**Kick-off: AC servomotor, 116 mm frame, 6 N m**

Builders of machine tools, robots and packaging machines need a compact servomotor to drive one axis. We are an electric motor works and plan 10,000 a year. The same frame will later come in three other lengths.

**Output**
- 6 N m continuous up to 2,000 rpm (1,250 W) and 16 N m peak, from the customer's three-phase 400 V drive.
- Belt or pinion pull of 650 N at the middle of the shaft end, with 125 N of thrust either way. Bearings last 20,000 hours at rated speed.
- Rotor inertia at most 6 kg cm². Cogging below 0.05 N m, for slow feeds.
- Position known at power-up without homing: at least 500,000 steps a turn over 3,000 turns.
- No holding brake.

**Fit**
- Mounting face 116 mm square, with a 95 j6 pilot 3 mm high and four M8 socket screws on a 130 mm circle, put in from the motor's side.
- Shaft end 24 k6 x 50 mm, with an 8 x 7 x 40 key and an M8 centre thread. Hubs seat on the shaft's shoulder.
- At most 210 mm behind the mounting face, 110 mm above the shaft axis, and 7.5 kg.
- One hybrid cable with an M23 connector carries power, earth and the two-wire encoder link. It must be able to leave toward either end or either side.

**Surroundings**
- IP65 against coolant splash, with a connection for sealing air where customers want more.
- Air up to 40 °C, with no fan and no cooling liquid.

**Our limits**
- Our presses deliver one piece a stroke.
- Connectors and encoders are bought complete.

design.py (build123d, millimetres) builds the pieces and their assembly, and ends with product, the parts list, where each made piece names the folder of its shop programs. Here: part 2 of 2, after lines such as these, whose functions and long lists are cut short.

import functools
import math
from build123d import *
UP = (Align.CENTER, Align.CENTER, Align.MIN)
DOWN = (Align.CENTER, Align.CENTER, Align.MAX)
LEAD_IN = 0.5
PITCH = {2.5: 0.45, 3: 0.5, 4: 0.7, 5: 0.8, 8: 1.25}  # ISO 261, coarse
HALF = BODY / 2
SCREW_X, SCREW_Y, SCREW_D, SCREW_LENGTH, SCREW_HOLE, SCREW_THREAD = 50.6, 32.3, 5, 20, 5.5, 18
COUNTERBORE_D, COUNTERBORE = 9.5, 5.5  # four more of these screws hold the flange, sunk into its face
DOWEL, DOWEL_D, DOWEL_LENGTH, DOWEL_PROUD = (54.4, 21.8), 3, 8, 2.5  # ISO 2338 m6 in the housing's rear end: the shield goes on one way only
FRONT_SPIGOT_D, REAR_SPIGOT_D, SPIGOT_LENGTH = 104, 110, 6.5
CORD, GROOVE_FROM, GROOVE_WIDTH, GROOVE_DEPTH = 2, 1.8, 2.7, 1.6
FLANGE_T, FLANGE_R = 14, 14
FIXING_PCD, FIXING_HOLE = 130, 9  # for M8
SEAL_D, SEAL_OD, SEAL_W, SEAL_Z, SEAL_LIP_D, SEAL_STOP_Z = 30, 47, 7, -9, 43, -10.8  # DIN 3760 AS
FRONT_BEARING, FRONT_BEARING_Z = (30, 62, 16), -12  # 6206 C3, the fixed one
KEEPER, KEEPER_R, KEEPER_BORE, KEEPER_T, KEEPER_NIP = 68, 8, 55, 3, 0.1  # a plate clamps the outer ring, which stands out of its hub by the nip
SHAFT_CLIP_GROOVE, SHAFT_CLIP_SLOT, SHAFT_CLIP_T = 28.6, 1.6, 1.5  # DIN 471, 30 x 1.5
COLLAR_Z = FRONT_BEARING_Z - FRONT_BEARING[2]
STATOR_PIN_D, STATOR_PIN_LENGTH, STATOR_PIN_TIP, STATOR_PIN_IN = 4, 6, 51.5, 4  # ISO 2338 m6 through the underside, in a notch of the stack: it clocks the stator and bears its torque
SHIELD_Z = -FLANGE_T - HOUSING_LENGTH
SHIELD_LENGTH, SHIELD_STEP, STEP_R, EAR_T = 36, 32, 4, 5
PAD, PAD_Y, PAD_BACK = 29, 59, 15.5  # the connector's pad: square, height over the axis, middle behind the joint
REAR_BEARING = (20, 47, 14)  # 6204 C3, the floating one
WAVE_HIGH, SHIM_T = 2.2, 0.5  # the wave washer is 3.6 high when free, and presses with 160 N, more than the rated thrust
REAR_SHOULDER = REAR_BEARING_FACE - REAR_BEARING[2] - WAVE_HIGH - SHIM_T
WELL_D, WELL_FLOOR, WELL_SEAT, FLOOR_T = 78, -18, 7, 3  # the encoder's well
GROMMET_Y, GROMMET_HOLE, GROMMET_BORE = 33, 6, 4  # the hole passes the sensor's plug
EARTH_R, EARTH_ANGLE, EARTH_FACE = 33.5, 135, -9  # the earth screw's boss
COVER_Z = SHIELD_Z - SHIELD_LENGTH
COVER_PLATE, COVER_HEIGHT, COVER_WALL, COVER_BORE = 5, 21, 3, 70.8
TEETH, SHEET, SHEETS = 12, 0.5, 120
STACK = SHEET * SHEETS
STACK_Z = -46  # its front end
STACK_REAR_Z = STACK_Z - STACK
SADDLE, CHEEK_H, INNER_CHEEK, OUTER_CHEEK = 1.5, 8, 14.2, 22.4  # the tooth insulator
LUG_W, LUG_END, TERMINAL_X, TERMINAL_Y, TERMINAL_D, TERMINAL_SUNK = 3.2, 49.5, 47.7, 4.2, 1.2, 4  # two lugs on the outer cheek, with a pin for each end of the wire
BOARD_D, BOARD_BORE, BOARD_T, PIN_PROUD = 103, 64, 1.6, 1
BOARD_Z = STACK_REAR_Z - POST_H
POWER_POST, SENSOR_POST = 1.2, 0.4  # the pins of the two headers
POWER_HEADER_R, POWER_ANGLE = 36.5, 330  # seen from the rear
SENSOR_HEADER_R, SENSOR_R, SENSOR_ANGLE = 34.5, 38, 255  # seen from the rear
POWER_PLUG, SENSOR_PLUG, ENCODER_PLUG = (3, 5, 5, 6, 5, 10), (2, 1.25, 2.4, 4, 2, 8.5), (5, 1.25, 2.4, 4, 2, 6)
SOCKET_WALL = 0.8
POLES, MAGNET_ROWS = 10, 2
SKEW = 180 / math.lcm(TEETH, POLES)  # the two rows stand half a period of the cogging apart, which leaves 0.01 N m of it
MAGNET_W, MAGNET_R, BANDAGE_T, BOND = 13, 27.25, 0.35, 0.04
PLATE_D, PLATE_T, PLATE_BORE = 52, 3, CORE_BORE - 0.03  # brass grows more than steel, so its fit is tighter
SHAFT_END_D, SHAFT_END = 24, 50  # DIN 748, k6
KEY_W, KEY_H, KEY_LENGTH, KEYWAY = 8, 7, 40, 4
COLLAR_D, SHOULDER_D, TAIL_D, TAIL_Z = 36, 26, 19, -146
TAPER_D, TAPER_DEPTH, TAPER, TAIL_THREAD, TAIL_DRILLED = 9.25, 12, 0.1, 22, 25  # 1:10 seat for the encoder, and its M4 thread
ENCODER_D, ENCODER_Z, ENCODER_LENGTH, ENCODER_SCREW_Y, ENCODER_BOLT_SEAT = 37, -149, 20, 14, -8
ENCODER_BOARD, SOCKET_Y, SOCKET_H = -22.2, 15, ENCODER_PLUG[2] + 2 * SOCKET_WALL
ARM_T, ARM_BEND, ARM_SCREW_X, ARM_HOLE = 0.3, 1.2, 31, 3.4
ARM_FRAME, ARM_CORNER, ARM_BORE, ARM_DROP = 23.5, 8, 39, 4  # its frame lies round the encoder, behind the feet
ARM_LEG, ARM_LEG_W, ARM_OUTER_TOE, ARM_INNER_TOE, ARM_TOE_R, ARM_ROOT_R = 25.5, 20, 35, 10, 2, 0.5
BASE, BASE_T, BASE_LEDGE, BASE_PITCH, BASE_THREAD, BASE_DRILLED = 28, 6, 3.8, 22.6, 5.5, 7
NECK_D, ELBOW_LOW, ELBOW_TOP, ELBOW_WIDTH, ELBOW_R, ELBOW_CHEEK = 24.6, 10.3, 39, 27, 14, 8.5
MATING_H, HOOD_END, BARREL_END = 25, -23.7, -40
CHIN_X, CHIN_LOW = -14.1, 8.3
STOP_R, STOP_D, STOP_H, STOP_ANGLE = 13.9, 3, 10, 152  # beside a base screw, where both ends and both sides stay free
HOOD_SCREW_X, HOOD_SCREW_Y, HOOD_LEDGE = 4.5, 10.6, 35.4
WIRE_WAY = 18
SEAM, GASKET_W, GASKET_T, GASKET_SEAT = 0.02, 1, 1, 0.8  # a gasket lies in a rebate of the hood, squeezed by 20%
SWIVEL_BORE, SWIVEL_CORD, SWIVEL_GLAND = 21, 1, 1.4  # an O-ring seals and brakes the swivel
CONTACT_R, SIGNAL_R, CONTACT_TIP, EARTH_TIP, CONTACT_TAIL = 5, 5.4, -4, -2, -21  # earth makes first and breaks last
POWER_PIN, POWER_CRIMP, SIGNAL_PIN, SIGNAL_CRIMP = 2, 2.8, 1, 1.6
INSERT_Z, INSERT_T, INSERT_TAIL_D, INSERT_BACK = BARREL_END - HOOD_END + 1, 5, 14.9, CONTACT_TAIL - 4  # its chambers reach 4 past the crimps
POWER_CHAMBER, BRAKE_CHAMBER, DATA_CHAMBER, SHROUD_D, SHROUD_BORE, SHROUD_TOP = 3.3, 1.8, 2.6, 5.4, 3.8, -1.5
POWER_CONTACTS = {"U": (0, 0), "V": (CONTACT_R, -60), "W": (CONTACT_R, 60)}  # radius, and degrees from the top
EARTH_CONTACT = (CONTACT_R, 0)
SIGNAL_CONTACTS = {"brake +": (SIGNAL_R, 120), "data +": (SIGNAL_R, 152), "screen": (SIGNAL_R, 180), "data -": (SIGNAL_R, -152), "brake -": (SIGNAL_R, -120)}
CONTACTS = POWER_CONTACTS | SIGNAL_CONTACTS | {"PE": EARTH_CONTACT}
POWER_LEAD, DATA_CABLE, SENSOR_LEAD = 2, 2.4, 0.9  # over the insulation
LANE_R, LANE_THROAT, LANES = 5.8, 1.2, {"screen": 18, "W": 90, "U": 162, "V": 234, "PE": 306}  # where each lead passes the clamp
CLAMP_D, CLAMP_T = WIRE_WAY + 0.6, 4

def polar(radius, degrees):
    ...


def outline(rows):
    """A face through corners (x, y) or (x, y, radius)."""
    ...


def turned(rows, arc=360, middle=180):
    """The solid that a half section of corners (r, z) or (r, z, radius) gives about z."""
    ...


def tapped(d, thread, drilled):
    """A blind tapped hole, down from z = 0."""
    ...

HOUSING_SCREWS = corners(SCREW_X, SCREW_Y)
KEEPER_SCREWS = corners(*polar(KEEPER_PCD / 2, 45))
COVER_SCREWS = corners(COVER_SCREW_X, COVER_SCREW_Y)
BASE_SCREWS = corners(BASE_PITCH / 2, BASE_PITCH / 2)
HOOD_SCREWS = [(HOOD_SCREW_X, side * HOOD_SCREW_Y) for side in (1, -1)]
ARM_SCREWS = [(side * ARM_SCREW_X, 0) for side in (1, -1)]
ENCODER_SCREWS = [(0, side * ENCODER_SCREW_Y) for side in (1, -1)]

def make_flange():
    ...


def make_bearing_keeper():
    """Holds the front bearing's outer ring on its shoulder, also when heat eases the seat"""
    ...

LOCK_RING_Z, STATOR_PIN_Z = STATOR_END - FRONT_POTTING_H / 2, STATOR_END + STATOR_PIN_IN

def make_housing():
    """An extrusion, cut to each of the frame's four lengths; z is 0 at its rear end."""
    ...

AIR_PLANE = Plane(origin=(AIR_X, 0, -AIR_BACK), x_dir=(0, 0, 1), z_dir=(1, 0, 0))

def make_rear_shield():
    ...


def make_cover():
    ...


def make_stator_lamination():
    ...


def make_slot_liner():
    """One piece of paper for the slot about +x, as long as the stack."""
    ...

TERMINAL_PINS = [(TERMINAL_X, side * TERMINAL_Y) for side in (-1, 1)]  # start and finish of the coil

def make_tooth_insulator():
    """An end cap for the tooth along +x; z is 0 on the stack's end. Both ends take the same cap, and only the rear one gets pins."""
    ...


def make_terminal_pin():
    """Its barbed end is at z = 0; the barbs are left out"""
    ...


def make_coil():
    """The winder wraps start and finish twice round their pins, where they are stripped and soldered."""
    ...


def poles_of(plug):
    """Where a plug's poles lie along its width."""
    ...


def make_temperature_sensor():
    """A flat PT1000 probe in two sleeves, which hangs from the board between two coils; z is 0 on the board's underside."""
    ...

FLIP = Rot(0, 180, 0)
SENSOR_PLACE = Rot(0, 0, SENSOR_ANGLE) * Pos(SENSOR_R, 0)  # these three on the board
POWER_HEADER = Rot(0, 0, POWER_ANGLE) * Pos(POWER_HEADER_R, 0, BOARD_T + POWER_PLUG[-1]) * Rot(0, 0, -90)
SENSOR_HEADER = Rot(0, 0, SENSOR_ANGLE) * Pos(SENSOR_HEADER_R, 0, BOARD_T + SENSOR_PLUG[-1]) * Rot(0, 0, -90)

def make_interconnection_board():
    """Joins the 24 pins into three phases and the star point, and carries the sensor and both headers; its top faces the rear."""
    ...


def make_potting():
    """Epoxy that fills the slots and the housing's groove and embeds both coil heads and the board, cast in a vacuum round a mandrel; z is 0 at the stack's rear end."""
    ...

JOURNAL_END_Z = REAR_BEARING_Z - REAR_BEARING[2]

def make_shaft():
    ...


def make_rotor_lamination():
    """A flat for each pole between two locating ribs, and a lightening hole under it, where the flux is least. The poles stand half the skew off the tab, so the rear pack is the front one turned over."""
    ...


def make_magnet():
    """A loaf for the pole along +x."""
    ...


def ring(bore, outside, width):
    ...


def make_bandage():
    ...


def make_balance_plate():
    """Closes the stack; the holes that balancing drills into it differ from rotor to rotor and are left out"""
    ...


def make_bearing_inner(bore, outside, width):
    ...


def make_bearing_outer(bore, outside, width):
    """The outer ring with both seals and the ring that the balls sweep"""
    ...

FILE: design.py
def make_shaft_circlip():
    inner, lug, width, hole, lug_width, gap = SHAFT_CLIP_GROOVE / 2, 5, 3.5, 2, 4, 4.2
    across = (gap + lug_width) / 2
    with BuildPart() as clip:
        with BuildSketch() as flat:
            with Locations((0, 0.2 * width)):
                Circle(inner + 0.8 * width)
            with Locations((-across, -0.6 * inner), (across, -0.6 * inner)):
                Rectangle(lug_width, inner + lug, align=(Align.CENTER, Align.MAX))
            Circle(inner + lug, mode=Mode.INTERSECT)
            Circle(inner, mode=Mode.SUBTRACT)
            Rectangle(gap, inner + 2 * lug, align=(Align.CENTER, Align.MAX), mode=Mode.SUBTRACT)
            fillet(flat.vertices(), 0.15 * width)
            with Locations(*[(side * across, -math.sqrt((inner + lug - hole) ** 2 - across**2)) for side in (-1, 1)]):
                Circle(hole / 2, mode=Mode.SUBTRACT)
        extrude(amount=SHAFT_CLIP_T)
    return clip.part


WASHER_BORE, WASHER_D, WAVE_T = 39.2, 46.6, 0.7


def make_wave_washer():
    wave = (WAVE_HIGH - WAVE_T) / 2
    rims = [Edge.make_spline([(*polar(d / 2, a), wave + polar(wave, 3 * a)[0]) for a in range(0, 360, 10)], periodic=True) for d in (WASHER_BORE, WASHER_D)]
    with BuildPart() as washer:
        extrude(Face.make_surface_from_curves(*rims), amount=WAVE_T, dir=(0, 0, 1))
    return washer.part


def make_shim():
    return ring(37, REAR_BEARING[1] - 0.2, SHIM_T)


def make_shaft_seal():
    """The sprung lip faces +z, toward the machine's oil or coolant; grease is packed between it and the dust lip at z = 0."""
    r, room = SEAL_D / 2, (SEAL_OD - SEAL_D) / 2
    case = [(0.93, 0), (1, 0.1), (1, 0.9), (0.93, 1), (0.76, 1), (0.72, 0.95), (0.72, 0.28)]
    lip = [(0.3, 0.28), (0.25, 0.42), (0.3, 0.56), (0.4, 0.62), (0.4, 0.72), (0.36, 0.8), (0.36, 0.88), (0.3, 0.95), (0.23, 0.95), (0, 0.72), (0.205, 0.28), (0.21, 0.2), (0, 0.1), (0, 0.04), (0.22, 0)]
    return turned([(r + a * room, b * SEAL_W) for a, b in case] + [(r + a * SEAL_W, b * SEAL_W) for a, b in lip])


def make_o_ring(bore, cord):
    with BuildPart() as seal:
        Torus((bore + cord) / 2, cord / 2)
    return seal.part


def make_grommet():
    """It is slit to go round the leads; the slit is left out"""
    r, bore, lip = GROMMET_HOLE / 2, GROMMET_BORE / 2, 1.2
    return turned([(bore, lip, 0.3), (r + lip, lip, 0.6), (r + lip, 0), (r, 0), (r, -FLOOR_T), (r + lip, -FLOOR_T), (r + lip, -FLOOR_T - lip, 0.6), (bore, -FLOOR_T - lip, 0.3)])


# ---- Encoder; z is 0 on its front face

def arm_leg(toe):
    """A leg on +x, from the frame forward to its foot, which ends at x = toe."""
    inside, outside, low = ARM_BEND, ARM_BEND + ARM_T, -ARM_DROP
    near, far = ARM_LEG, ARM_LEG + ARM_T
    foot = [(far, 0, inside), (toe, 0), (toe, ARM_T), (near, ARM_T, outside)] if toe > ARM_LEG else [(far, ARM_T, outside), (toe, ARM_T), (toe, 0), (near, 0, inside)]
    with BuildPart() as leg:
        with BuildSketch(Plane.XZ):
            add(outline([(ARM_FRAME, low), (far, low, outside), *foot, (near, low + ARM_T, inside), (ARM_FRAME, low + ARM_T)]))
        extrude(amount=ARM_LEG_W / 2, both=True)
        fillet(leg.edges().filter_by(Axis.Z).filter_by_position(Axis.X, toe - 0.1, toe + 0.1), ARM_TOE_R)
    return leg.part


def make_torque_arm():
    """Two crossed pairs of legs stand parallel to the shaft, one on the shield and one under the encoder. Each pair gives one way:
    0.03 of run-out costs 6 N and 0.3 of the shaft's growth 3 N, while the arm is 260 N m/rad stiff about the axis."""
    with BuildPart() as arm:
        with BuildSketch(Plane.XY.offset(-ARM_DROP)):
            RectangleRounded(2 * ARM_FRAME, 2 * ARM_FRAME, ARM_CORNER)
            Circle(ARM_BORE / 2, mode=Mode.SUBTRACT)
        extrude(amount=ARM_T)
        for leg, start in ((arm_leg(ARM_OUTER_TOE), 0), (arm_leg(ARM_INNER_TOE), 90)):
            with PolarLocations(0, 2, start):
                add(leg)
        roots = [edge for edge in arm.edges().filter_by(Axis.Z) if abs(min(abs(edge.center().X), abs(edge.center().Y)) - ARM_LEG_W / 2) < 0.01 and edge.center().Z < ARM_T - ARM_DROP]
        fillet(roots, ARM_ROOT_R)
        with Locations(*ARM_SCREWS, *ENCODER_SCREWS):
            Hole(ARM_HOLE / 2, 1)
    return arm.part


def make_encoder_body():
    """Holds bearings, code disc, light source and the gears that count the turns."""
    r, rim = ENCODER_D / 2, ENCODER_BOARD + 1.2
    with BuildPart() as body:
        add(turned([(5.05, 0), (r - LEAD_IN, 0), (r, -LEAD_IN), (r, rim), (r - 1.5, rim), (r - 1.5, -ENCODER_LENGTH), (5.05, -ENCODER_LENGTH)]))
        with Locations(*ENCODER_SCREWS):
            add(tapped(3, 7, 8), mode=Mode.SUBTRACT)
    return body.part


def make_encoder_shaft():
    mouth, tip = TAIL_Z - ENCODER_Z, TAIL_Z - ENCODER_Z + TAPER_DEPTH - 1
    return turned([(2.15, tip), ((TAPER_D - TAPER * (tip - mouth)) / 2, tip), ((TAPER_D + TAPER) / 2, mouth - 1), (5, mouth - 1), (5, -ENCODER_LENGTH), (3.7, -ENCODER_LENGTH), (3.7, ENCODER_BOLT_SEAT), (2.15, ENCODER_BOLT_SEAT)])


def make_encoder_board():
    """z is 0 on the side that carries the parts."""
    return ring(9, ENCODER_D, 1.2)


def make_encoder_chip():
    with BuildPart() as chip:
        Box(6, 6, 1.2, align=DOWN)
    return chip.part


# ---- Plugs; z is 0 at the socket's mouth

def plug_section(plug):
    """The poles in a row, with one corner cut as a key."""
    y = plug[2] / 2
    x, key = poles_of(plug)[-1] + y, 0.6 * y
    return outline([(-x, -y), (x - key, -y), (x, key - y), (x, y), (-x, y)])


def socket_size(plug):
    return 2 * poles_of(plug)[-1] + plug[2] + 2, plug[2] + 2 * SOCKET_WALL


def make_socket(plug, pin=None):
    """A tongue between two slits has the window for the plug's barb. The contacts of the encoder's socket and plug are left out"""
    poles, pitch, thick, reach, grip, height = plug
    with BuildPart() as socket:
        Box(*socket_size(plug), height, align=DOWN)
        extrude(plug_section(plug), amount=-reach, mode=Mode.SUBTRACT)
        with Locations((0, thick / 2 + 0.3)):
            with GridLocations(3.8, 0, 2, 1):
                Box(0.3, 1.5, 5.5, align=DOWN, mode=Mode.SUBTRACT)
            with Locations((0, 0, -0.95)):
                Box(2.2, 1.5, 1.4, align=DOWN, mode=Mode.SUBTRACT)
        if pin:
            with Locations(*[(x, 0) for x in poles_of(plug)]):
                Hole(pin / 2)
    return socket.part


def make_header_pin(plug, pin):
    """From under the board to 1 short of the socket's mouth."""
    with BuildPart() as post:
        with Locations((0, 0, -1)):
            Cylinder(pin / 2, plug[-1] - 1 + BOARD_T + PIN_PROUD, align=DOWN)
        chamfer(post.edges().filter_by(GeomType.CIRCLE), pin / 4)
    return post.part


def make_crimp_sleeve(plug, pin):
    """Crimped on its lead and locked in the plug; its springs grip the header's pin"""
    poles, pitch, thick, reach, grip, height = plug
    return turned([(0, grip), (pin, grip), (pin, -reach), (pin / 2, -reach), (pin / 2, 0), (0, 0)])


def make_plug(plug, pin=None):
    poles, pitch, thick, reach, grip, height = plug
    with BuildPart() as body:
        extrude(plug_section(plug), amount=-reach)
        with BuildSketch(Plane.YZ):
            with Locations((thick / 2, 0)):
                Polygon((0, -2.2), (0.35, -1.3), (0.35, -1), (0, -1), align=None)
        extrude(amount=1, both=True)
        Box(socket_size(plug)[0] - 0.8, thick + 0.6, grip, align=UP)
        if pin:
            with Locations(*[(x, 0) for x in poles_of(plug)]):
                Hole(pin)
    return body.part


# ---- Connector

def make_connector_base():
    with BuildPart() as base:
        with BuildSketch():
            RectangleRounded(BASE, BASE, 2.5)
        extrude(amount=BASE_T)
        fillet(base.faces().sort_by(Axis.Z)[-1].edges(), 1.2)
        with BuildSketch(Plane.XY.offset(BASE_LEDGE)):
            with GridLocations(BASE_PITCH + 2, BASE_PITCH + 2, 2, 2):
                RectangleRounded(7.6, 7.6, 2.8)
        extrude(amount=BASE_T, mode=Mode.SUBTRACT)
        with Locations(*BASE_SCREWS):
            Hole(2.9 / 2)
        with Locations((*polar(STOP_R, 180 + STOP_ANGLE), 2)):
            Cylinder(STOP_D / 2, STOP_H - 2, align=UP)  # the swivel's stop
        add(turned([(0, 0), (WIRE_WAY / 2, 0), (WIRE_WAY / 2, 2.5), (11.2, 2.5), (11.2, 4), (10.6, 4), (10.6, BASE_T), (0, BASE_T)]), mode=Mode.SUBTRACT)  # holds the elbow's bead
        with Locations((0, 0, BASE_T)):
            Cylinder(11.35, SWIVEL_GLAND, align=DOWN, mode=Mode.SUBTRACT)  # the swivel's O-ring
        add(ring(20, 24, 1.2), mode=Mode.SUBTRACT)  # O-ring groove
    return base.part


@functools.cache
def connector_shell():
    """Elbow and hood as one."""
    sections = [(-6, ELBOW_WIDTH, ELBOW_LOW, ELBOW_TOP, 2.5), (-10, ELBOW_WIDTH, 9.3, ELBOW_TOP - 0.1, 2.8), (-15, 26.6, CHIN_LOW, 38.6, 4), (-20, 25.8, 8.7, 37.9, 7), (HOOD_END, 25, 12.5, 37.5, 11.5)]
    with BuildPart() as shell:
        for x, width, low, top, corner in sections:
            with BuildSketch(Plane.YZ.offset(x)):
                with Locations((0, (low + top) / 2)):
                    RectangleRounded(width, top - low, corner)
        loft()
        extrude(shell.faces().sort_by(Axis.X)[-1], amount=ELBOW_CHEEK - sections[0][0])
        fillet(shell.faces().sort_by(Axis.X)[-1].edges(), 1.5)
        add(turned([(0, ELBOW_LOW), (ELBOW_R, ELBOW_LOW, 4), (ELBOW_R, ELBOW_TOP, 2.5), (0, ELBOW_TOP)], 130, 0))
        with BuildSketch(Plane.XZ):
            add(outline([(HOOD_END + 1, 36), (HOOD_END + 1, ELBOW_TOP - 0.4), (-13, ELBOW_TOP + 0.05), (-8, ELBOW_TOP - 0.4), (-8, 36)]))
        extrude(amount=0.8, both=True)  # shows where the plug's key goes
        with BuildSketch(Plane.XY.offset(HOOD_LEDGE)):
            with GridLocations(0, 2 * HOOD_SCREW_Y + 4, 1, 2), Locations((HOOD_SCREW_X + 1, 0)):
                RectangleRounded(7.8, 9.8, 2.8)
        extrude(amount=5, mode=Mode.SUBTRACT)
        with Locations(*[(x, y) for x, y in BASE_SCREWS if x > 0]):
            Hole(2.7)  # flutes, for the base's screws to pass
        with Locations((10.5, 3.5, ELBOW_TOP), (10.5, -3.5, ELBOW_TOP)):
            Box(3, 3, 4, mode=Mode.SUBTRACT)  # pry slots
        add(wire_room(0, MATING_H + WIRE_WAY / 2 + 0.5), mode=Mode.SUBTRACT)
    return shell.part


def wire_room(more, top):
    """The two bores in which the leads turn the corner."""
    with BuildPart() as room:
        Cylinder(WIRE_WAY / 2 + more, top, align=UP)
        with BuildSketch(Plane.YZ.offset(-2)):
            with Locations((0, MATING_H)):
                Circle(WIRE_WAY / 2 - 0.5 + more)
        extrude(amount=HOOD_END)
    return room.part


def elbow_side(seam):
    """All that lies on the elbow's side of the split line, and the seam's width beyond it. The line starts at the hood's chin, which meets the swivel's stop."""
    split_line = [(CHIN_X + seam, 0), (CHIN_X + seam, ELBOW_LOW), (-5.2, ELBOW_LOW), (-5.2, 26, 9), (1, 31.6), (8.5, 32.8), (12.5, 38), (20, 38), (20, 0)]
    with BuildPart() as side:
        with BuildSketch(Plane.XZ):
            with Locations((-seam, seam)):
                add(outline(split_line))
        extrude(amount=BASE, both=True)
    return side.part


def seam_band(thick):
    """A closed band that follows the split line round the leads' room, inside the hood's screws."""
    with BuildPart() as seam:
        add(elbow_side(thick))
        add(elbow_side(0), mode=Mode.SUBTRACT)
        add(wire_room(GASKET_W, ELBOW_TOP), mode=Mode.INTERSECT)
        add(wire_room(0, ELBOW_TOP), mode=Mode.SUBTRACT)
    return seam.part


def make_hood_gasket():
    return seam_band(GASKET_T)


def make_connector_elbow():
    with BuildPart() as elbow:
        add(connector_shell())
        add(elbow_side(0), mode=Mode.INTERSECT)
        split(bisect_by=Plane.XY.offset(ELBOW_LOW))
        add(turned([(WIRE_WAY / 2, 2.55), (11.15, 2.55), (11.15, 3.95), (10.55, 3.95), (10.55, BASE_T), (NECK_D / 2, BASE_T), (NECK_D / 2, ELBOW_LOW), (WIRE_WAY / 2, ELBOW_LOW)]))
        with Locations(*[(x, y, HOOD_LEDGE) for x, y in HOOD_SCREWS]):
            Hole(2.5 / 2, 10)
    return elbow.part


def make_connector_hood():
    with BuildPart() as hood:
        add(connector_shell())
        add(elbow_side(SEAM), mode=Mode.SUBTRACT)
        add(seam_band(GASKET_SEAT), mode=Mode.SUBTRACT)
        with Locations(*[(x, y, HOOD_LEDGE) for x, y in HOOD_SCREWS]):
            Hole(2.7 / 2, 10)
    return hood.part


def make_connector_barrel():
    """Its mouth is at z = 0, and x is up. M23 x 1 with two quick-lock flats; the thread is drawn as rings"""
    root = BARREL_END - HOOD_END
    crests = [row for k in range(6) for row in ((10.9, -5.6 - k), (11.5, -6 - k), (11.5, -6.15 - k))]
    with BuildPart() as barrel:
        add(turned([(9.4, 0), (10.3, 0), (10.6, -0.3), (10.6, -5.6), *crests, (10.9, -11.6), (11.2, -11.9), (11.2, -13.5), (10.2, -13.5), (10.2, -15.7), (11.5, -15.7), (11.5, root),
                    (8.51, root), (8.51, root - 5), (7.5, root - 5), (7.5, INSERT_Z), (9.4, INSERT_Z), (9.4, INSERT_Z + INSERT_T), (9.1, INSERT_Z + INSERT_T), (9.4, INSERT_Z + INSERT_T + 1)]))
        with PolarLocations(11.8, 2, 90), Locations((0, 0, -5)):
            Box(2, 10, 8, align=DOWN, mode=Mode.SUBTRACT)
        with PolarLocations(10.7, 2, -130):
            Box(0.8, 1.4, 5.4, align=DOWN, mode=Mode.SUBTRACT)
    return barrel.part


def make_connector_insert():
    """Each phase stands in a shroud in front and a chamber behind; the data pair and its screen share a chamber."""
    phases, power = [polar(*place) for place in POWER_CONTACTS.values()], [polar(*CONTACTS[name]) for name in (*POWER_CONTACTS, "PE")]
    with BuildPart() as insert:
        with Locations((0, 0, INSERT_Z)):
            Cylinder(9.4, INSERT_T, align=UP)
            Cylinder(INSERT_TAIL_D / 2, INSERT_Z - INSERT_BACK, align=DOWN)
        with BuildSketch(Plane.XY.offset(SHROUD_TOP)):
            with Locations(*phases):
                Circle(SHROUD_D / 2)
                Circle(SHROUD_BORE / 2, mode=Mode.SUBTRACT)
        extrude(amount=INSERT_Z + INSERT_T - SHROUD_TOP)
        with BuildSketch(Plane.XY.offset(INSERT_Z)):
            with Locations(*power):
                Circle(POWER_CHAMBER / 2)
            with Locations(polar(*CONTACTS["brake +"]), polar(*CONTACTS["brake -"])):
                Circle(BRAKE_CHAMBER / 2)
            SlotArc(Edge.make_three_point_arc(*[polar(*CONTACTS[name]) for name in ("data +", "screen", "data -")]), DATA_CHAMBER)
            with Locations(polar(*EARTH_CONTACT)):
                Rectangle(4, 1.8, align=(Align.MIN, Align.CENTER))  # the earth spring's window
        extrude(amount=INSERT_BACK - INSERT_Z, mode=Mode.SUBTRACT)
        for places, d in ((power, POWER_PIN), ([polar(*place) for place in SIGNAL_CONTACTS.values()], SIGNAL_PIN)):
            with Locations(*places):
                Hole(d / 2)
    return insert.part


def make_contact(pin, body, tip=CONTACT_TIP):
    """A turned pin, locked in the insert between its collar and its crimp barrel; z is that of the connector's barrel."""
    face = INSERT_Z + INSERT_T
    return turned([(0, tip), (pin / 2, tip, pin * 0.4), (pin / 2, face + 0.6), (body / 2, face + 0.6), (body / 2, face), (pin / 2, face), (pin / 2, INSERT_Z), (body / 2, INSERT_Z), (body / 2, CONTACT_TAIL), (0, CONTACT_TAIL)])


def make_earth_spring():
    """A sleeve on the earth contact, whose leaf is drawn 0.2 into the barrel: it bonds barrel, hood and elbow to earth"""
    r, strip, root, reach = POWER_CRIMP / 2, 0.2, INSERT_Z - 1.5, 7.7 - CONTACT_R
    with BuildPart() as spring:
        add(Pos(0, 0, root) * ring(POWER_CRIMP, POWER_CRIMP + 2 * strip, 1.5))
        with BuildSketch(Plane.XZ):
            add(outline([(r, root + 1), (r + strip, root + 1), (r + strip, root), (reach, root - 3.4), (reach - 0.4, root - 4.2), (reach - 0.4 - strip, root - 4.2), (reach - strip, root - 3.4), (r, root)]))
        extrude(amount=0.6, both=True)
    return spring.part


def make_lead_clamp():
    """A soft plug, caught between the connector's base and the wire way's taper. The finished leads go in through its throats, and it keeps the swivel's twist from the plugs"""
    with BuildPart() as clamp:
        with BuildSketch():
            Circle(CLAMP_D / 2)
        extrude(amount=-CLAMP_T, taper=3)
        chamfer(clamp.faces().sort_by(Axis.Z)[0].edges(), LEAD_IN)
        with BuildSketch():
            for name, angle in LANES.items():
                with PolarLocations(LANE_R, 1, angle):
                    Circle((DATA_CABLE if name == "screen" else POWER_LEAD) / 2)
                    Rectangle(LANE_R, LANE_THROAT, align=(Align.MIN, Align.CENTER))
        extrude(amount=-CLAMP_T, mode=Mode.SUBTRACT)
    return clamp.part


# ---- Screws and fittings

def shank(d, length):
    point = 0.7 * PITCH[d]
    return [(d / 2, 0), (d / 2, point - length), (d / 2 - point, -length), (0, -length)]


def make_cap_screw(d, length):
    """ISO 4762"""
    head, key = {4: (7, 3), 5: (8.5, 4)}[d]
    with BuildPart() as screw:
        add(turned([(0, d), (head / 2 - 0.4, d), (head / 2, d - 0.4), (head / 2, 0), *shank(d, length)]))
        with BuildSketch(Plane.XY.offset(d)):
            RegularPolygon(key / 2, 6, major_radius=False)
        extrude(amount=-0.55 * d, mode=Mode.SUBTRACT)
    return screw.part


def make_pan_screw(d, length):
    """ISO 7045"""
    head, high = {2.5: (5, 2.1), 3: (5.6, 2.4), 4: (8, 3.1)}[d]
    with BuildPart() as screw:
        add(turned([(0, high), (0.25 * head, high, 0.4 * head), (head / 2, 0.65 * high, 0.1 * head), (head / 2, 0), *shank(d, length)]))
        with Locations((0, 0, high)), PolarLocations(0, 2, 0, 180):
            Box(0.55 * head, 0.12 * head, high, mode=Mode.SUBTRACT)
    return screw.part


def make_key():
    with BuildPart() as key:
        with BuildSketch():
            SlotOverall(KEY_LENGTH, KEY_W)
        extrude(amount=KEY_H)
        chamfer(key.faces().sort_by(Axis.Z)[0].edges() + key.faces().sort_by(Axis.Z)[-1].edges(), 0.3)
    return key.part


TAG_T, TAG_BARREL, TAG_END = 0.75, 3.3, 11


def make_earth_terminal():
    with BuildPart() as terminal:
        with BuildSketch():
            Circle(4)
            Rectangle(6.8, 2.8, align=(Align.MIN, Align.CENTER))
            Circle(4.3 / 2, mode=Mode.SUBTRACT)
        extrude(amount=TAG_T)
        with BuildSketch(Plane.YZ.offset(TAG_END)):
            with Locations((0, TAG_BARREL / 2)):
                Circle(TAG_BARREL / 2)
                Circle(TAG_BARREL / 2 - TAG_T, mode=Mode.SUBTRACT)
        extrude(amount=-4.8)
    return terminal.part


def make_dowel(d, length):
    """ISO 2338"""
    with BuildPart() as dowel:
        Cylinder(d / 2, length, align=UP)
        chamfer(dowel.edges().filter_by(GeomType.CIRCLE), 0.3)
    return dowel.part


def make_port_plug():
    """Shuts the air port, with a groove for its O-ring; the M5 thread points to -z"""
    with BuildPart() as plug:
        add(turned([(0, -4), (2, -4), (2.5, -3.5), (2.5, 0.8), (3.9, 0.8), (3.9, 0), (4.9, 0), (4.9, 1.6), (4.5, 2), (0, 2)]))
        with BuildSketch(Plane.XY.offset(2)):
            RegularPolygon(1.25, 6, major_radius=False)
        extrude(amount=-3, mode=Mode.SUBTRACT)
    return plug.part


if __name__ == "__main__":
    motor = Plane(origin=(0, 0, HALF), x_dir=(0, 1, 0), z_dir=(1, 0, 0)).location  # the shaft points to +x

    def at(z, x=0, y=0):
        return motor * Pos(x, y, z)

    pad = Pos(SHIELD_Z - PAD_BACK, 0, HALF + PAD_Y)
    mouth = pad * Pos(BARREL_END, 0, MATING_H) * Rot(0, -90, 0)
    socket = at(ENCODER_Z + ENCODER_BOARD - SOCKET_H / 2, 0, SOCKET_Y) * Rot(-90, 0, 0)
    board = at(BOARD_Z) * FLIP
    earth = at(SHIELD_Z + EARTH_FACE, *polar(EARTH_R, EARTH_ANGLE)) * Rot(0, 0, EARTH_ANGLE - 90)
    air = at(SHIELD_Z) * AIR_PLANE.location
    teeth = [Rot(0, 0, k * 360 / TEETH) for k in range(TEETH)]
    poles = [Rot(0, 0, k * 360 / POLES) for k in range(POLES)]
    packs = [at(STACK_Z - STACK / 2), at(STACK_Z - STACK / 2) * Rot(180, 0, 0)]  # the rotor's two, back to back
    groove = GROOVE_FROM + GROOVE_WIDTH / 2

    stator_lamination, rotor_lamination, insulator, coil = make_stator_lamination(), make_rotor_lamination(), make_tooth_insulator(), make_coil()
    magnet, balance_plate, chip = make_magnet(), make_balance_plate(), make_encoder_chip()
    power_contact, signal_contact = make_contact(POWER_PIN, POWER_CRIMP), make_contact(SIGNAL_PIN, SIGNAL_CRIMP)
    power_pin, power_sleeve = make_header_pin(POWER_PLUG, POWER_POST), make_crimp_sleeve(POWER_PLUG, POWER_POST)
    sensor_pin, sensor_sleeve = make_header_pin(SENSOR_PLUG, SENSOR_POST), make_crimp_sleeve(SENSOR_PLUG, SENSOR_POST)
    slot_liner, terminal_pin, keeper_screw = make_slot_liner(), make_terminal_pin(), make_cap_screw(4, 10)
    housing_screw, cover_screw, arm_screw, connector_screw = make_cap_screw(SCREW_D, SCREW_LENGTH), make_pan_screw(4, 12), make_pan_screw(3, 6), make_pan_screw(2.5, 8)

    assembly = Compound(children=[
        at(SHIELD_Z) * make_housing(),  # Housing-1
        at(0) * make_flange(),  # Flange-1
        at(SHIELD_Z) * make_rear_shield(),  # Rear shield-1
        at(COVER_Z) * make_cover(),  # Cover-1
        at(COVER_Z + groove) * make_o_ring(WELL_D - 2 * CORD, CORD),  # Cover O-ring-1
        *[at(SHIELD_Z - EAR_T, x, y) * FLIP * housing_screw for x, y in HOUSING_SCREWS],  # Housing screw
        *[at(-COUNTERBORE, x, y) * housing_screw for x, y in HOUSING_SCREWS],  # Housing screw
        *[at(COVER_Z - COVER_PLATE, x, y) * FLIP * cover_screw for x, y in COVER_SCREWS],  # Cover screw
        at(-FLANGE_T - groove) * make_o_ring(FRONT_SPIGOT_D - 2 * CORD, CORD),  # Front O-ring-1
        at(SHIELD_Z + groove) * make_o_ring(REAR_SPIGOT_D - 2 * CORD, CORD),  # Rear O-ring-1
        at(SHIELD_Z - DOWEL_PROUD, *DOWEL) * make_dowel(DOWEL_D, DOWEL_LENGTH),  # Shield dowel-1
        at(SHIELD_Z + STATOR_PIN_Z, 0, -STATOR_PIN_TIP) * Rot(90, 0, 0) * make_dowel(STATOR_PIN_D, STATOR_PIN_LENGTH),  # Stator dowel-1
        *[at(STACK_Z - (k + 1) * SHEET) * stator_lamination for k in range(SHEETS)],  # Stator lamination
        *[at(STACK_REAR_Z) * tooth * Rot(0, 0, 180 / TEETH) * slot_liner for tooth in teeth],  # Slot liner
        *[end * tooth * insulator for end in (at(STACK_Z), at(STACK_REAR_Z) * FLIP) for tooth in teeth],  # Tooth insulator
        *[at(STACK_REAR_Z) * tooth * Pos(x, y, TERMINAL_SUNK - CHEEK_H) * FLIP * terminal_pin for tooth in teeth for x, y in TERMINAL_PINS],  # Terminal pin
        *[at(STACK_REAR_Z) * tooth * coil for tooth in teeth],  # Coil
        board * SENSOR_PLACE * make_temperature_sensor(),  # Temperature sensor-1
        at(STACK_REAR_Z) * make_potting(),  # Potting-1
        board * make_interconnection_board(),  # Interconnection board-1
        board * POWER_HEADER * make_socket(POWER_PLUG, POWER_POST),  # Power header-1
        *[board * POWER_HEADER * Pos(x, 0) * power_pin for x in poles_of(POWER_PLUG)],  # Power header pin
        board * POWER_HEADER * make_plug(POWER_PLUG, POWER_POST),  # Power plug-1
        *[board * POWER_HEADER * Pos(x, 0) * power_sleeve for x in poles_of(POWER_PLUG)],  # Power plug contact
        board * SENSOR_HEADER * make_socket(SENSOR_PLUG, SENSOR_POST),  # Sensor header-1
        *[board * SENSOR_HEADER * Pos(x, 0) * sensor_pin for x in poles_of(SENSOR_PLUG)],  # Sensor header pin
        board * SENSOR_HEADER * make_plug(SENSOR_PLUG, SENSOR_POST),  # Sensor plug-1
        *[board * SENSOR_HEADER * Pos(x, 0) * sensor_sleeve for x in poles_of(SENSOR_PLUG)],  # Sensor plug contact
        at(0) * make_shaft(),  # Shaft-1
        at(SHAFT_END / 2, SHAFT_END_D / 2 - KEYWAY) * Rot(0, 90, 0) * make_key(),  # Key-1
        *[at(z) * balance_plate for z in (STACK_Z, STACK_REAR_Z - PLATE_T)],  # Balance plate
        *[pack * Pos(0, 0, k * SHEET) * rotor_lamination for pack in packs for k in range(SHEETS // 2)],  # Rotor lamination
        *[at(STACK_Z - (row + 1) * STACK / MAGNET_ROWS + BOND / 2) * Rot(0, 0, (0.5 - row) * SKEW) * pole * magnet for row in range(MAGNET_ROWS) for pole in poles],  # Magnet
        at(STACK_REAR_Z) * make_bandage(),  # Bandage-1
        at(COLLAR_Z) * make_bearing_inner(*FRONT_BEARING),  # Front bearing inner ring-1
        at(COLLAR_Z) * make_bearing_outer(*FRONT_BEARING),  # Front bearing outer ring-1
        at(COLLAR_Z - KEEPER_T) * make_bearing_keeper(),  # Bearing keeper-1
        *[at(COLLAR_Z - KEEPER_T, x, y) * FLIP * keeper_screw for x, y in KEEPER_SCREWS],  # Keeper screw
        at(FRONT_BEARING_Z) * make_shaft_circlip(),  # Shaft circlip-1
        at(SEAL_Z) * make_shaft_seal(),  # Shaft seal-1
        at(JOURNAL_END_Z) * make_bearing_inner(*REAR_BEARING),  # Rear bearing inner ring-1
        at(JOURNAL_END_Z) * make_bearing_outer(*REAR_BEARING),  # Rear bearing outer ring-1
        at(JOURNAL_END_Z - WAVE_HIGH) * make_wave_washer(),  # Wave washer-1
        at(SHIELD_Z + REAR_SHOULDER) * make_shim(),  # Shim-1
        at(ENCODER_Z) * make_encoder_body(),  # Encoder body-1
        at(ENCODER_Z) * make_encoder_shaft(),  # Encoder shaft-1
        at(ENCODER_Z + ENCODER_BOARD) * make_encoder_board(),  # Encoder board-1
        *[at(ENCODER_Z + ENCODER_BOARD, *polar(11, angle)) * Rot(0, 0, angle) * chip for angle in (-30, 30, 150, 210, 270)],  # Encoder chip
        socket * make_socket(ENCODER_PLUG),  # Encoder socket-1
        socket * make_plug(ENCODER_PLUG),  # Encoder plug-1
        at(ENCODER_Z + ENCODER_BOLT_SEAT) * FLIP * make_cap_screw(4, 30),  # Encoder screw-1
        at(ENCODER_Z) * make_torque_arm(),  # Torque arm-1
        *[at(ENCODER_Z + ARM_T, x, y) * arm_screw for x, y in ENCODER_SCREWS],  # Arm screw
        *[at(ENCODER_Z, x, y) * FLIP * arm_screw for x, y in ARM_SCREWS],  # Arm screw
        at(SHIELD_Z + WELL_FLOOR + FLOOR_T, 0, GROMMET_Y) * make_grommet(),  # Grommet-1
        earth * make_earth_terminal(),  # Earth terminal-1
        earth * Pos(0, 0, TAG_T) * ring(4.3, 9, 0.5),  # Earth washer-1

        earth * Pos(0, 0, TAG_T + 0.5) * make_pan_screw(4, 8),  # Earth screw-1
        air * make_port_plug(),  # Port plug-1
        air * Pos(0, 0, 0.4) * make_o_ring(5, 1),  # Port O-ring-1
        pad * make_lead_clamp(),  # Lead clamp-1
        pad * make_connector_base(),  # Connector base-1
        pad * Pos(0, 0, 0.6) * make_o_ring(20, 1.5),  # Base O-ring-1
        pad * Pos(0, 0, BASE_T - SWIVEL_GLAND / 2) * make_o_ring(SWIVEL_BORE, SWIVEL_CORD),  # Swivel O-ring-1
        pad * make_connector_elbow(),  # Connector elbow-1
        pad * make_connector_hood(),  # Connector hood-1
        pad * make_hood_gasket(),  # Hood gasket-1
        mouth * make_connector_barrel(),  # Connector barrel-1
        mouth * Pos(0, 0, -14.6) * make_o_ring(20, 2),  # Barrel O-ring-1
        mouth * make_connector_insert(),  # Connector insert-1
        *[mouth * Pos(*polar(*place)) * power_contact for place in POWER_CONTACTS.values()],  # Power contact
        mouth * Pos(*polar(*EARTH_CONTACT)) * make_contact(POWER_PIN, POWER_CRIMP, EARTH_TIP),  # Earth contact-1
        mouth * Pos(*polar(*EARTH_CONTACT)) * make_earth_spring(),  # Earth spring-1
        *[mouth * Pos(*polar(*place)) * signal_contact for place in SIGNAL_CONTACTS.values()],  # Signal contact
        *[pad * Pos(x, y, BASE_LEDGE) * connector_screw for x, y in BASE_SCREWS],  # Connector screw
        *[pad * Pos(x, y, HOOD_LEDGE) * connector_screw for x, y in HOOD_SCREWS],  # Connector screw
    ])

    FRONT, REAR, ABOVE, BELOW, FAR = [1, 0, 0], [-1, 0, 0], [0, 0, 1], [0, 0, -1], [0, 1, 0]
    SWIVEL_FREE = round(math.degrees(math.acos((-CHIN_X - STOP_D / 2) / STOP_R)))
    SWIVEL = [STOP_ANGLE + SWIVEL_FREE - 360, STOP_ANGLE - SWIVEL_FREE]
    ENCODER = "absolute multiturn encoder 37 mm, optical, 20 bit + 4096 turns, two-wire digital link, 7 to 12 V, SIL 2, PT1000 input, 1:10 taper shaft"
    SWIVEL_UNIT = "M23 hybrid connector set, IP67, lower half: rotatable angled flange housing 28 x 28 with sealed friction swivel, 310 degrees"
    RECEPTACLE = "M23 hybrid connector set, IP67, upper half: hood with gasket, quick-lock barrel and chambered 9-pole pin insert with leading earth, 630 V 20 A"
    POWER_POLES, SENSOR_POLES = "3-pole, 5 mm pitch, 630 V 10 A, 150 C", "2-pole, 1.25 mm pitch, 50 V 1 A, 150 C"
    HEADER, CRIMP_PLUG = "keyed, shrouded board header, ", "keyed, latching crimp plug, "
    BEARING_6206 = "deep groove ball bearing 6206-2RS C3, 30 x 62 x 16"
    BEARING_6204 = "deep groove ball bearing 6204-2RS C3, 20 x 47 x 14"

    def copies(name, count, first=1):
        return [f"{name}-{k}" for k in range(first, first + count)]

    def put(names, way, travel):
        return {"put": [names] if isinstance(names, str) else names, "from": way, "travel": travel}

    def thread(d, start, end, male=False):
        return {"male": male, "d": d, "pitch": PITCH[d], "from": start, "to": end}

    def point(place, x=0, y=0, z=0):
        return [round(v, 2) for v in (place * Pos(x, y, z)).position]

    def inside(z, x, y, way=None):
        """A cable's point in the frame, in the motor's coordinates."""
        return ["frame", point(motor, x, y, z)] + ([way] if way else [])

    def round_hub(z, r, degrees):
        """A point of a service loop, which runs round the shield's hub toward rising degrees."""
        return inside(z, *polar(r, degrees), [0, *polar(1, degrees + 90)])

    def on_plug(place, plug, pole, way):
        return ["frame", point(place, poles_of(plug)[pole], 0, plug[4]), way]

    def from_contact(name, swerve=0):
        """From a contact's crimp barrel through its chamber, round the elbow, and down through the swivel and the clamp."""
        (x, y, z), (along, across), bend = point(mouth, *polar(*CONTACTS[name]), CONTACT_TAIL), polar(LANE_R, LANES[name]), 7.5
        down, back = SHIELD_Z - PAD_BACK + along, x + CONTACT_TAIL - INSERT_BACK
        clamp = [["frame", [down, across, HALF + PAD_Y - depth], BELOW] for depth in (0, CLAMP_T)]
        return [*[["connector", place, FRONT] for place in ([x, y, z], [back, y, z], [down - bend, y + swerve, z])], ["connector", [down, 0.8 * across, z - bend], BELOW], *clamp]

    def to_encoder(x, y, pole):
        """Through the grommet at (x, y) from its middle, past the torque arm and the encoder, and down into the plug."""
        across, top, bend = poles_of(ENCODER_PLUG)[pole], ENCODER_Z + ENCODER_BOARD - SOCKET_H / 2, 3 * DATA_CABLE
        grommet = [inside(SHIELD_Z + WELL_FLOOR + z, x, GROMMET_Y + y, REAR) for z in (FLOOR_T + 1.5, -1.5)]
        return [*grommet, inside(top + bend, across, SOCKET_Y + ENCODER_PLUG[4] + bend, REAR), on_plug(socket, ENCODER_PLUG, pole, BELOW)]

    def phase_lead(phase, pole, colour):
        along, across = polar(LANE_R, LANES[phase])
        z, start, bend = SHIELD_Z - PAD_BACK + along, math.degrees(math.acos((across - 8) / 46)), 3.5 * POWER_LEAD
        end, way = on_plug(board * POWER_HEADER, POWER_PLUG, 2 - pole, FRONT), [0, *polar(1, 315 - POWER_ANGLE)]
        loop = [round_hub(z, 46, start), round_hub(z, 48 - 2.2 * pole, 160), ["frame", [v - bend * (a + b) for v, a, b in zip(end[1], way, FRONT)], way]]
        return {"d": POWER_LEAD, "finish": colour + " plastic", "through": from_contact(phase) + loop + [end]}

    def sensor_lead(pole):
        start = (180 - SENSOR_ANGLE) % 360 - 360
        loop = [round_hub(SHIELD_Z - 8 - 1.1 * pole, 32, degrees) for degrees in (start + 15, -20, 25, 70)]
        return {"d": SENSOR_LEAD, "finish": "white plastic", "through": [on_plug(board * SENSOR_HEADER, SENSOR_PLUG, 1 - pole, REAR), *loop, *to_encoder(pole - 0.5, -1.2, 4 * pole)]}

    stator_sheets, rotor_sheets = copies("Stator lamination", SHEETS), copies("Rotor lamination", SHEETS)
    rotor_packs = {"front pack": rotor_sheets[:SHEETS // 2], "rear pack": rotor_sheets[SHEETS // 2:]}
    insulators, coils, magnets = copies("Tooth insulator", 2 * TEETH), copies("Coil", TEETH), copies("Magnet", POLES * MAGNET_ROWS)
    liners, pins = copies("Slot liner", TEETH), copies("Terminal pin", 2 * TEETH)
    power_pins, sensor_pins = copies("Power header pin", POWER_PLUG[0]), copies("Sensor header pin", SENSOR_PLUG[0])
    encoder = ["Encoder body-1", "Encoder shaft-1", "Encoder board-1", "Encoder socket-1", *copies("Encoder chip", 5)]
    receptacle = ["Connector hood-1", "Hood gasket-1", "Connector barrel-1", "Connector insert-1", "Earth contact-1", "Earth spring-1", *copies("Power contact", len(POWER_CONTACTS)), *copies("Signal contact", len(SIGNAL_CONTACTS))]

    product = {
        "name": "Synchronous servomotor, 116 mm frame, 6 N m",
        "yearly": 10000,
        "pieces": {
            "Housing": {"folder": "housing", "material": "aluminium 6063-T6", "finish": "#262524 paint"},
            "Flange": {"folder": "flange", "material": "aluminium A380", "finish": "#262524 paint"},
            "Rear shield": {"folder": "rear_shield", "material": "aluminium A380", "finish": "#262524 paint"},
            "Cover": {"folder": "cover", "material": "aluminium A380", "finish": "#262524 paint"},
            "Lead clamp": {"folder": "lead_clamp", "material": "silicone", "finish": "black rubber"},
            "Stator lamination": {"folder": "stator_lamination", "material": "electrical steel M400-50A", "finish": "grey steel"},
            "Tooth insulator": {"folder": "tooth_insulator", "material": "PPS-GF40", "finish": "#e8e2d0 plastic"},
            "Interconnection board": {"folder": "interconnection_board", "material": "FR4", "finish": "green plastic"},
            "Shaft": {"folder": "shaft", "material": "steel C45", "finish": "bright steel"},
            "Rotor lamination": {"folder": "rotor_lamination", "material": "electrical steel M400-50A", "finish": "grey steel"},
            "Balance plate": {"folder": "balance_plate", "material": "brass C360", "finish": "brass"},
            "Torque arm": {"folder": "torque_arm", "material": "stainless spring steel 301", "finish": "stainless steel", "flexible": True},
            "Bearing keeper": {"folder": "bearing_keeper", "material": "structural steel S355", "finish": "zinc steel"},
            "Coil": {"bought": "enamelled copper winding wire 0.67 mm, grade 2, 200 C, 14 m", "material": "copper", "finish": "copper", "grams": 45},
            "Slot liner": {"bought": "aramid slot insulation paper 0.18 mm, 60 wide, 220 C, from the reel", "material": "aramid paper", "finish": "#e6d9b0 plastic", "grams": 0.5, "flexible": True},
            "Terminal pin": {"bought": "barbed bobbin terminal pin 1.2 x 8.6, tinned brass, 10 A", "material": "brass", "finish": "tin", "grams": 0.08},
            "Potting": {"bought": "epoxy potting resin, class F", "material": "epoxy resin", "finish": "#b07a32 plastic", "grams": 197},
            "Temperature sensor": {"bought": "PT1000 winding temperature sensor, flat, double-sleeved, reinforced insulation 4 kV", "material": "polyimide", "finish": "white plastic", "grams": 1},
            "Magnet": {"bought": "NdFeB loaf magnet N42SH, 30 x 13 x 3.2, nickel-plated", "material": "NdFeB", "finish": "nickel", "grams": 8.6},
            "Bandage": {"bought": "glass banding tape, epoxy-impregnated, class F", "material": "glass fibre", "finish": "#d8cf9a plastic", "grams": 7},
            "Front bearing inner ring": {"bought": BEARING_6206, "material": "bearing steel 100Cr6", "finish": "bright steel", "grams": 60},
            "Front bearing outer ring": {"bought": BEARING_6206, "material": "bearing steel 100Cr6", "finish": "bright steel", "grams": 140},
            "Rear bearing inner ring": {"bought": BEARING_6204, "material": "bearing steel 100Cr6", "finish": "bright steel", "grams": 32},
            "Rear bearing outer ring": {"bought": BEARING_6204, "material": "bearing steel 100Cr6", "finish": "bright steel", "grams": 75},
            "Shaft circlip": {"bought": "shaft circlip DIN 471 30 x 1.5, groove 28.6 x 1.6", "material": "spring steel", "finish": "blackened spring steel", "grams": 3.2, "flexible": True},
            "Wave washer": {"bought": "wave spring washer for bearing 6204, 46.6 x 39.2 x 0.7, 160 N", "material": "spring steel", "finish": "bright steel", "grams": 2.7, "flexible": True},
            "Shim": {"bought": "shim ring 37 x 47 x 0.5, steel, DIN 988", "material": "spring steel", "finish": "bright steel", "grams": 2.5},
            "Shaft seal": {"bought": "rotary shaft seal 30 x 47 x 7, type AS, fkm, stainless spring, grease-packed", "material": "rubber FKM", "finish": "#6b3a2a rubber", "grams": 16},
            "Front O-ring": {"bought": "ORING 100x2"},
            "Rear O-ring": {"bought": "ORING 106x2"},
            "Cover O-ring": {"bought": "ORING 74x2"},
            "Port O-ring": {"bought": "ORING 5x1"},
            "Base O-ring": {"bought": "ORING 20x1.5"},
            "Barrel O-ring": {"bought": "ORING 20x2"},  # squeezed by the nut of the cable's plug, which belongs to the machine
            "Grommet": {"bought": "slit silicone grommet for a 6 mm hole, 6 x 4, 3 mm panel", "material": "silicone", "finish": "black rubber", "grams": 0.2},
            "Key": {"bought": "parallel key DIN6885 A 8 x 7 x 40, steel C45", "material": "steel C45", "finish": "bright steel", "grams": 16.8},
            "Encoder body": {"bought": ENCODER, "material": "aluminium", "finish": "aluminium", "grams": 55, "threads": [thread(3, [x, y, 0], [x, y, -7]) for x, y in ENCODER_SCREWS]},
            "Encoder shaft": {"bought": ENCODER, "material": "stainless steel", "finish": "stainless steel", "grams": 12},
            "Encoder board": {"bought": ENCODER, "material": "FR4", "finish": "green plastic", "grams": 3},
            "Encoder chip": {"bought": ENCODER, "material": "epoxy", "finish": "black plastic", "grams": 0.1},
            "Encoder socket": {"bought": ENCODER, "material": "PA6-GF30", "finish": "#e8e2d0 plastic", "grams": 0.3},
            "Encoder plug": {"bought": "keyed, latching crimp plug, 5-pole, 1.25 mm pitch, 50 V 1 A", "material": "PA6", "finish": "white plastic", "grams": 0.2},
            "Sensor plug": {"bought": CRIMP_PLUG + SENSOR_POLES, "material": "PA6-GF30 V0", "finish": "white plastic", "grams": 0.1},
            "Sensor plug contact": {"bought": CRIMP_PLUG + SENSOR_POLES, "material": "phosphor bronze", "finish": "tin", "grams": 0.02},
            "Sensor header": {"bought": HEADER + SENSOR_POLES, "material": "PA6-GF30 V0", "finish": "#e8e2d0 plastic", "grams": 0.2},
            "Sensor header pin": {"bought": HEADER + SENSOR_POLES, "material": "brass", "finish": "tin", "grams": 0.01},
            "Power plug": {"bought": CRIMP_PLUG + POWER_POLES, "material": "PA6-GF30 V0", "finish": "white plastic", "grams": 1},
            "Power plug contact": {"bought": CRIMP_PLUG + POWER_POLES, "material": "phosphor bronze", "finish": "tin", "grams": 0.3},
            "Power header": {"bought": HEADER + POWER_POLES, "material": "PA6-GF30 V0", "finish": "#e8e2d0 plastic", "grams": 1},
            "Power header pin": {"bought": HEADER + POWER_POLES, "material": "brass", "finish": "tin", "grams": 0.1},
            "Earth terminal": {"bought": "bare crimp ring terminal M4, 0.5-1.5 mm2", "material": "copper, tinned", "finish": "tin", "grams": 0.6},
            "Port plug": {"bought": "blanking screw plug M5 with O-ring seat, hexagon socket 2.5, nickel-plated brass", "material": "brass", "finish": "nickel", "grams": 1.6, "threads": [thread(5, [0, 0, 0], [0, 0, -4], male=True)]},
            "Connector base": {"bought": SWIVEL_UNIT, "material": "zinc", "finish": "#262524 paint", "grams": 15},
            "Swivel O-ring": {"bought": SWIVEL_UNIT, "material": "rubber FKM", "finish": "black rubber", "grams": 0.1},
            "Connector elbow": {"bought": SWIVEL_UNIT, "material": "zinc", "finish": "#262524 paint", "grams": 40, "threads": [thread(2.5, [x, y, HOOD_LEDGE - 3.5], [x, y, HOOD_LEDGE - 10]) for x, y in HOOD_SCREWS]},
            "Connector hood": {"bought": RECEPTACLE, "material": "zinc", "finish": "#262524 paint", "grams": 65},
            "Hood gasket": {"bought": RECEPTACLE, "material": "rubber FKM", "finish": "black rubber", "grams": 0.2},
            "Connector barrel": {"bought": RECEPTACLE, "material": "brass", "finish": "nickel", "grams": 16},
            "Connector insert": {"bought": RECEPTACLE, "material": "PA6-GF30 V0", "finish": "#e07a1e plastic", "grams": 4},
            "Power contact": {"bought": RECEPTACLE, "material": "brass", "finish": "gold", "grams": 0.8},
            "Earth contact": {"bought": RECEPTACLE, "material": "brass", "finish": "gold", "grams": 0.8},
            "Earth spring": {"bought": RECEPTACLE, "material": "phosphor bronze", "finish": "tin", "grams": 0.04, "flexible": True},
            "Signal contact": {"bought": RECEPTACLE, "material": "brass", "finish": "gold", "grams": 0.2},
            "Shield dowel": {"bought": f"ISO2338 {DOWEL_D}x{DOWEL_LENGTH}"},
            "Stator dowel": {"bought": f"ISO2338 {STATOR_PIN_D}x{STATOR_PIN_LENGTH}"},
            # Every screw but the earth screw, which has its spring washer, is bought with a locking patch to DIN 267-28
            "Housing screw": {"bought": f"ISO4762 M{SCREW_D}x{SCREW_LENGTH}", "finish": "blackened steel"},
            "Keeper screw": {"bought": "ISO4762 M4x10"},
            "Cover screw": {"bought": "ISO7045 M4x12", "finish": "blackened steel"},
            "Connector screw": {"bought": "ISO7045 M2.5x8", "finish": "blackened steel"},
            "Encoder screw": {"bought": "ISO4762 M4x30"},
            "Arm screw": {"bought": "ISO7045 M3x6"},
            "Earth screw": {"bought": "ISO7045 M4x8"},
            "Earth washer": {"bought": "DIN137 M4"},
        },
        "bodies": {
            "frame": ["Housing-1"],
            "rotor": ["Shaft-1", "Key-1", *rotor_sheets, *magnets, "Bandage-1", *copies("Balance plate", 2), "Front bearing inner ring-1", "Rear bearing inner ring-1", "Shaft circlip-1", "Encoder shaft-1", "Encoder screw-1"],
            "connector": ["Connector elbow-1", *receptacle, "Barrel O-ring-1", *copies("Connector screw", 2, 5)],
        },
        "joins": [
            *[[a, b, "glue"] for stack in (stator_sheets, *rotor_packs.values()) for a, b in zip(stack, stack[1:])],  # the sheets' own varnish, baked under pressure
            *[[sheet, "Housing-1", "press"] for sheet in stator_sheets],  # the housing is heated to 200 C by induction and shrunk on
            *[[piece, "Shaft-1", "press"] for piece in rotor_sheets + copies("Balance plate", 2)],
            *[[piece, "Potting-1", "glue"] for piece in liners + insulators + coils + ["Interconnection board-1", "Housing-1"]],  # the resin is poured round them
            *[[pin, insulators[TEETH + (TEETH // 2 - k // 2) % TEETH], "press"] for k, pin in enumerate(pins)],
            *[[pin, coils[k // 2], "solder"] for k, pin in enumerate(pins)],
            *[[piece, "Interconnection board-1", "solder"] for piece in [*pins, *power_pins, *sensor_pins, "Temperature sensor-1"]],
            *[[a, b, "glue"] for a, b in zip(["Balance plate-1"] * POLES + magnets, magnets + ["Balance plate-2"] * POLES)],
            *[[piece, "Bandage-1", "glue"] for piece in magnets],
            ["Front bearing inner ring-1", "Shaft-1", "press"],
            ["Rear bearing inner ring-1", "Shaft-1", "press"],
            ["Front bearing outer ring-1", "Flange-1", "press"],
            ["Shaft seal-1", "Flange-1", "press"],
            ["Key-1", "Shaft-1", "press"],
            ["Lead clamp-1", "Rear shield-1", "press"],
            ["Shield dowel-1", "Housing-1", "press"],
            ["Stator dowel-1", "Housing-1", "press"],
            ["Connector barrel-1", "Connector hood-1", "press"],  # by the connector's maker
            ["Power plug-1", "Power header-1", "snap"],
            ["Sensor plug-1", "Sensor header-1", "snap"],
            ["Encoder plug-1", "Encoder socket-1", "snap"],
            ["Encoder board-1", "Encoder body-1", "glue"],  # the encoder comes with its board fixed and fitted
            *[[piece, "Encoder board-1", "solder"] for piece in ["Encoder socket-1", *copies("Encoder chip", 5)]],
        ],
        "joints": [
            {"name": "shaft", "type": "hinge", "on": "frame", "moves": "rotor", "at": point(motor), "axis": FRONT},
            {"name": "swivel", "type": "hinge", "on": "frame", "moves": "connector", "at": point(pad), "axis": ABOVE, "range": SWIVEL, "holds_by": ["Swivel O-ring-1", "Connector elbow-1"]},
        ],
        "stops": [{"joint": "swivel", "at": end, "between": ["Connector hood-1", "Connector base-1"]} for end in SWIVEL],
        "drives": [{"joint": "shaft", "by": ["Coil-1", "Magnet-1"], "rated": 6, "peak": 16, "speed": 12000, "brake": False}],
        "tools": [{"on": "Shaft-1", "at": point(motor, z=SHAFT_END / 2), "payload_kg": 66}],  # no mass is carried: this is the 650 N pull of a belt or pinion
        "carries": [{"on": ["Shaft-1"], "newtons": 650}],
        # Power: the inverter in the cabinet, 3 x 400 V from a 560 V link, 2.6 A steady and 7.4 A peak; fuses and current limit are there. Contacts U, V, W (20 A), three leads of 1 mm2, the power plug and header (10 A), the board, the pins, the coils.
        # Earth: the leading contact PE, a lead of 1 mm2, the ring terminal on its own screw in the rear shield; the earth spring bonds barrel, hood and elbow. The other shells are earthed through their bare joint faces and screws.
        # Encoder: 12 V, 0.1 A from the inverter, on the same pair as its data. A screened twisted pair in a 600 V jacket runs from contacts data +, screen and data - to poles 2, 3 and 4 of the encoder's plug; pole 3 is the encoder's case.
        # PT1000: 1 mA from the encoder, on poles 1 and 5 of its plug, through two leads with 600 V insulation and the sensor's plug and header; the temperature travels with the position.
        # The two brake contacts have no lead inside the motor. The stop circuit (safe torque off) is in the inverter.
        # Phase and sensor leads lie in service loops round the shield's hub, so that both plugs are reached with the shield drawn back by 60.
        # Between contact and clamp each lead is 5 longer than drawn, for the swivel's twist, and the pair's stripped ends are left out
        "cables": [
            phase_lead("U", 0, "brown"),
            phase_lead("V", 1, "black"),
            phase_lead("W", 2, "grey"),
            {"d": POWER_LEAD, "finish": "#9acd32 plastic", "through": from_contact("PE") + [["frame", point(earth, TAG_END, 0, TAG_BARREL / 2), [0, *polar(-1, EARTH_ANGLE - 90)]]]},
            {"d": DATA_CABLE, "finish": "blue plastic", "through": from_contact("screen", -1) + [inside(SHIELD_Z - 6, 0.5, GROMMET_Y + 8.2, BELOW)] + to_encoder(0, 0.7, 2)},
            sensor_lead(0),
            sensor_lead(1),
        ],
        "order": [
            {"group": "stator", "steps": [
                *[put(sheet, REAR, 5) for sheet in stator_sheets],
                put(liners, REAR, 65),
                put(insulators[:TEETH], FRONT, 15),
                put(insulators[TEETH:], REAR, 15),
                put(pins, REAR, 10),
                {"put": coils, "in_place": "wound"},
            ]},
            {"group": "board", "steps": [
                {"put": ["Interconnection board-1"]},
                put(["Power header-1", *power_pins], REAR, 10),
                put(["Sensor header-1", *sensor_pins], REAR, 10),
                put("Temperature sensor-1", FRONT, 10),
            ]},
            *[{"group": pack, "steps": [put(sheet, way, 5) for sheet in sheets]} for (pack, sheets), way in zip(rotor_packs.items(), (FRONT, REAR))],
            {"group": "rotor", "steps": [
                {"put": ["Shaft-1"]},
                *[put(piece, REAR, 110) for piece in ("Balance plate-1", "@front pack", "@rear pack", "Balance plate-2")],
                *[put(piece, [0, *polar(1, k * 360 / POLES + (0.5 - k // POLES) * SKEW)], 10) for k, piece in enumerate(magnets)],
                {"put": ["Bandage-1"], "in_place": "wound"},
                put(["Rear bearing inner ring-1", "Rear bearing outer ring-1"], REAR, 30),
            ]},
            {"group": "drive end", "steps": [
                {"put": ["Flange-1"]},
                put(["Front bearing inner ring-1", "Front bearing outer ring-1"], REAR, 30),
                put("Bearing keeper-1", REAR, 15),
                put(copies("Keeper screw", 4), REAR, 20),
                put("Front O-ring-1", REAR, 25),
                put("@rotor", REAR, 95),
                put("Shaft circlip-1", FRONT, 70),
                put("Shaft seal-1", FRONT, 65),
            ]},
            # The shield is wired on the bench, while its cup is open: the harness comes up through the wire way with its crimped contacts, which click into the insert, and is drawn back as the hood goes down.
            {"group": "rear end", "steps": [
                {"put": ["Rear shield-1"]},
                put("Grommet-1", REAR, 25),
                put("Lead clamp-1", ABOVE, 10),
                put("Base O-ring-1", ABOVE, 10),
                put(["Connector base-1", "Swivel O-ring-1", "Connector elbow-1"], ABOVE, 15),
                put(copies("Connector screw", 4), ABOVE, 45),
                put(receptacle, ABOVE, 35),
                put(copies("Connector screw", 2, 5), ABOVE, 15),
                put("Barrel O-ring-1", REAR, 20),
                put("Port O-ring-1", FAR, 15),
                put("Port plug-1", FAR, 15),
                *[put(piece, FRONT, 30) for piece in ("Earth terminal-1", "Earth washer-1", "Earth screw-1", "Shim-1", "Wave washer-1", "Rear O-ring-1")],
            ]},
            {"group": "encoder", "steps": [{"put": encoder}, put("Torque arm-1", FRONT, 25), put(copies("Arm screw", 2), FRONT, 20)]},
            {"group": "lid", "steps": [{"put": ["Cover-1"]}, put("Cover O-ring-1", FRONT, 15)]},
            {"put": ["Housing-1"]},
            put("Stator dowel-1", BELOW, 10),
            put("Shield dowel-1", REAR, 10),
            put("@stator", REAR, 100),
            put("@board", REAR, 40),
            {"put": ["Potting-1"], "in_place": "poured"},
            put("@drive end", FRONT, 140),
            put(copies("Housing screw", 4, 5), FRONT, 35),
            put(["Power plug-1", *copies("Power plug contact", POWER_PLUG[0])], REAR, 15),
            put(["Sensor plug-1", *copies("Sensor plug contact", SENSOR_PLUG[0])], REAR, 15),
            put("@rear end", REAR, 60),
            put(copies("Housing screw", 4), REAR, 60),
            put("@encoder", REAR, 35),
            put("Encoder screw-1", REAR, 50),
            put(copies("Arm screw", 2, 3), REAR, 35),
            put("Encoder plug-1", ABOVE, 8),
            put("@lid", REAR, 25),
            put(copies("Cover screw", 4), REAR, 30),
            put("Key-1", FAR, 10),
        ],
        "show": [
            {"move": {"swivel": -180}, "seconds": 1.2},
            {"move": {"shaft": 180}, "seconds": 0.7},
            {"move": {"shaft": 90}, "seconds": 0.5},
            {"move": {"shaft": 270}, "seconds": 0.6},
            {"move": {"shaft": 1440}, "seconds": 2, "steady": True},
            {"move": {"swivel": 0}, "seconds": 1},
        ],
        "stands": False,
        "mounted": ["Flange-1"],
        "spec": {
            "grams": 6400,
            "size": [234, 116, 156],
            "volts": 400,
            "watts": 1250,
            "ip": 65,
            "mates": [["Flange-1", f"PCD {FIXING_PCD}"], ["Shaft-1", "M8"]],
            "loads": [{"joint": "shaft", "newton_metres": 16}, {"on": "Shaft-1", "newtons": 650, "way": BELOW, "at": point(motor, z=SHAFT_END / 2)}, {"on": "Shaft-1", "newtons": 125, "way": REAR, "at": point(motor, z=SHAFT_END)}],
        },
    }
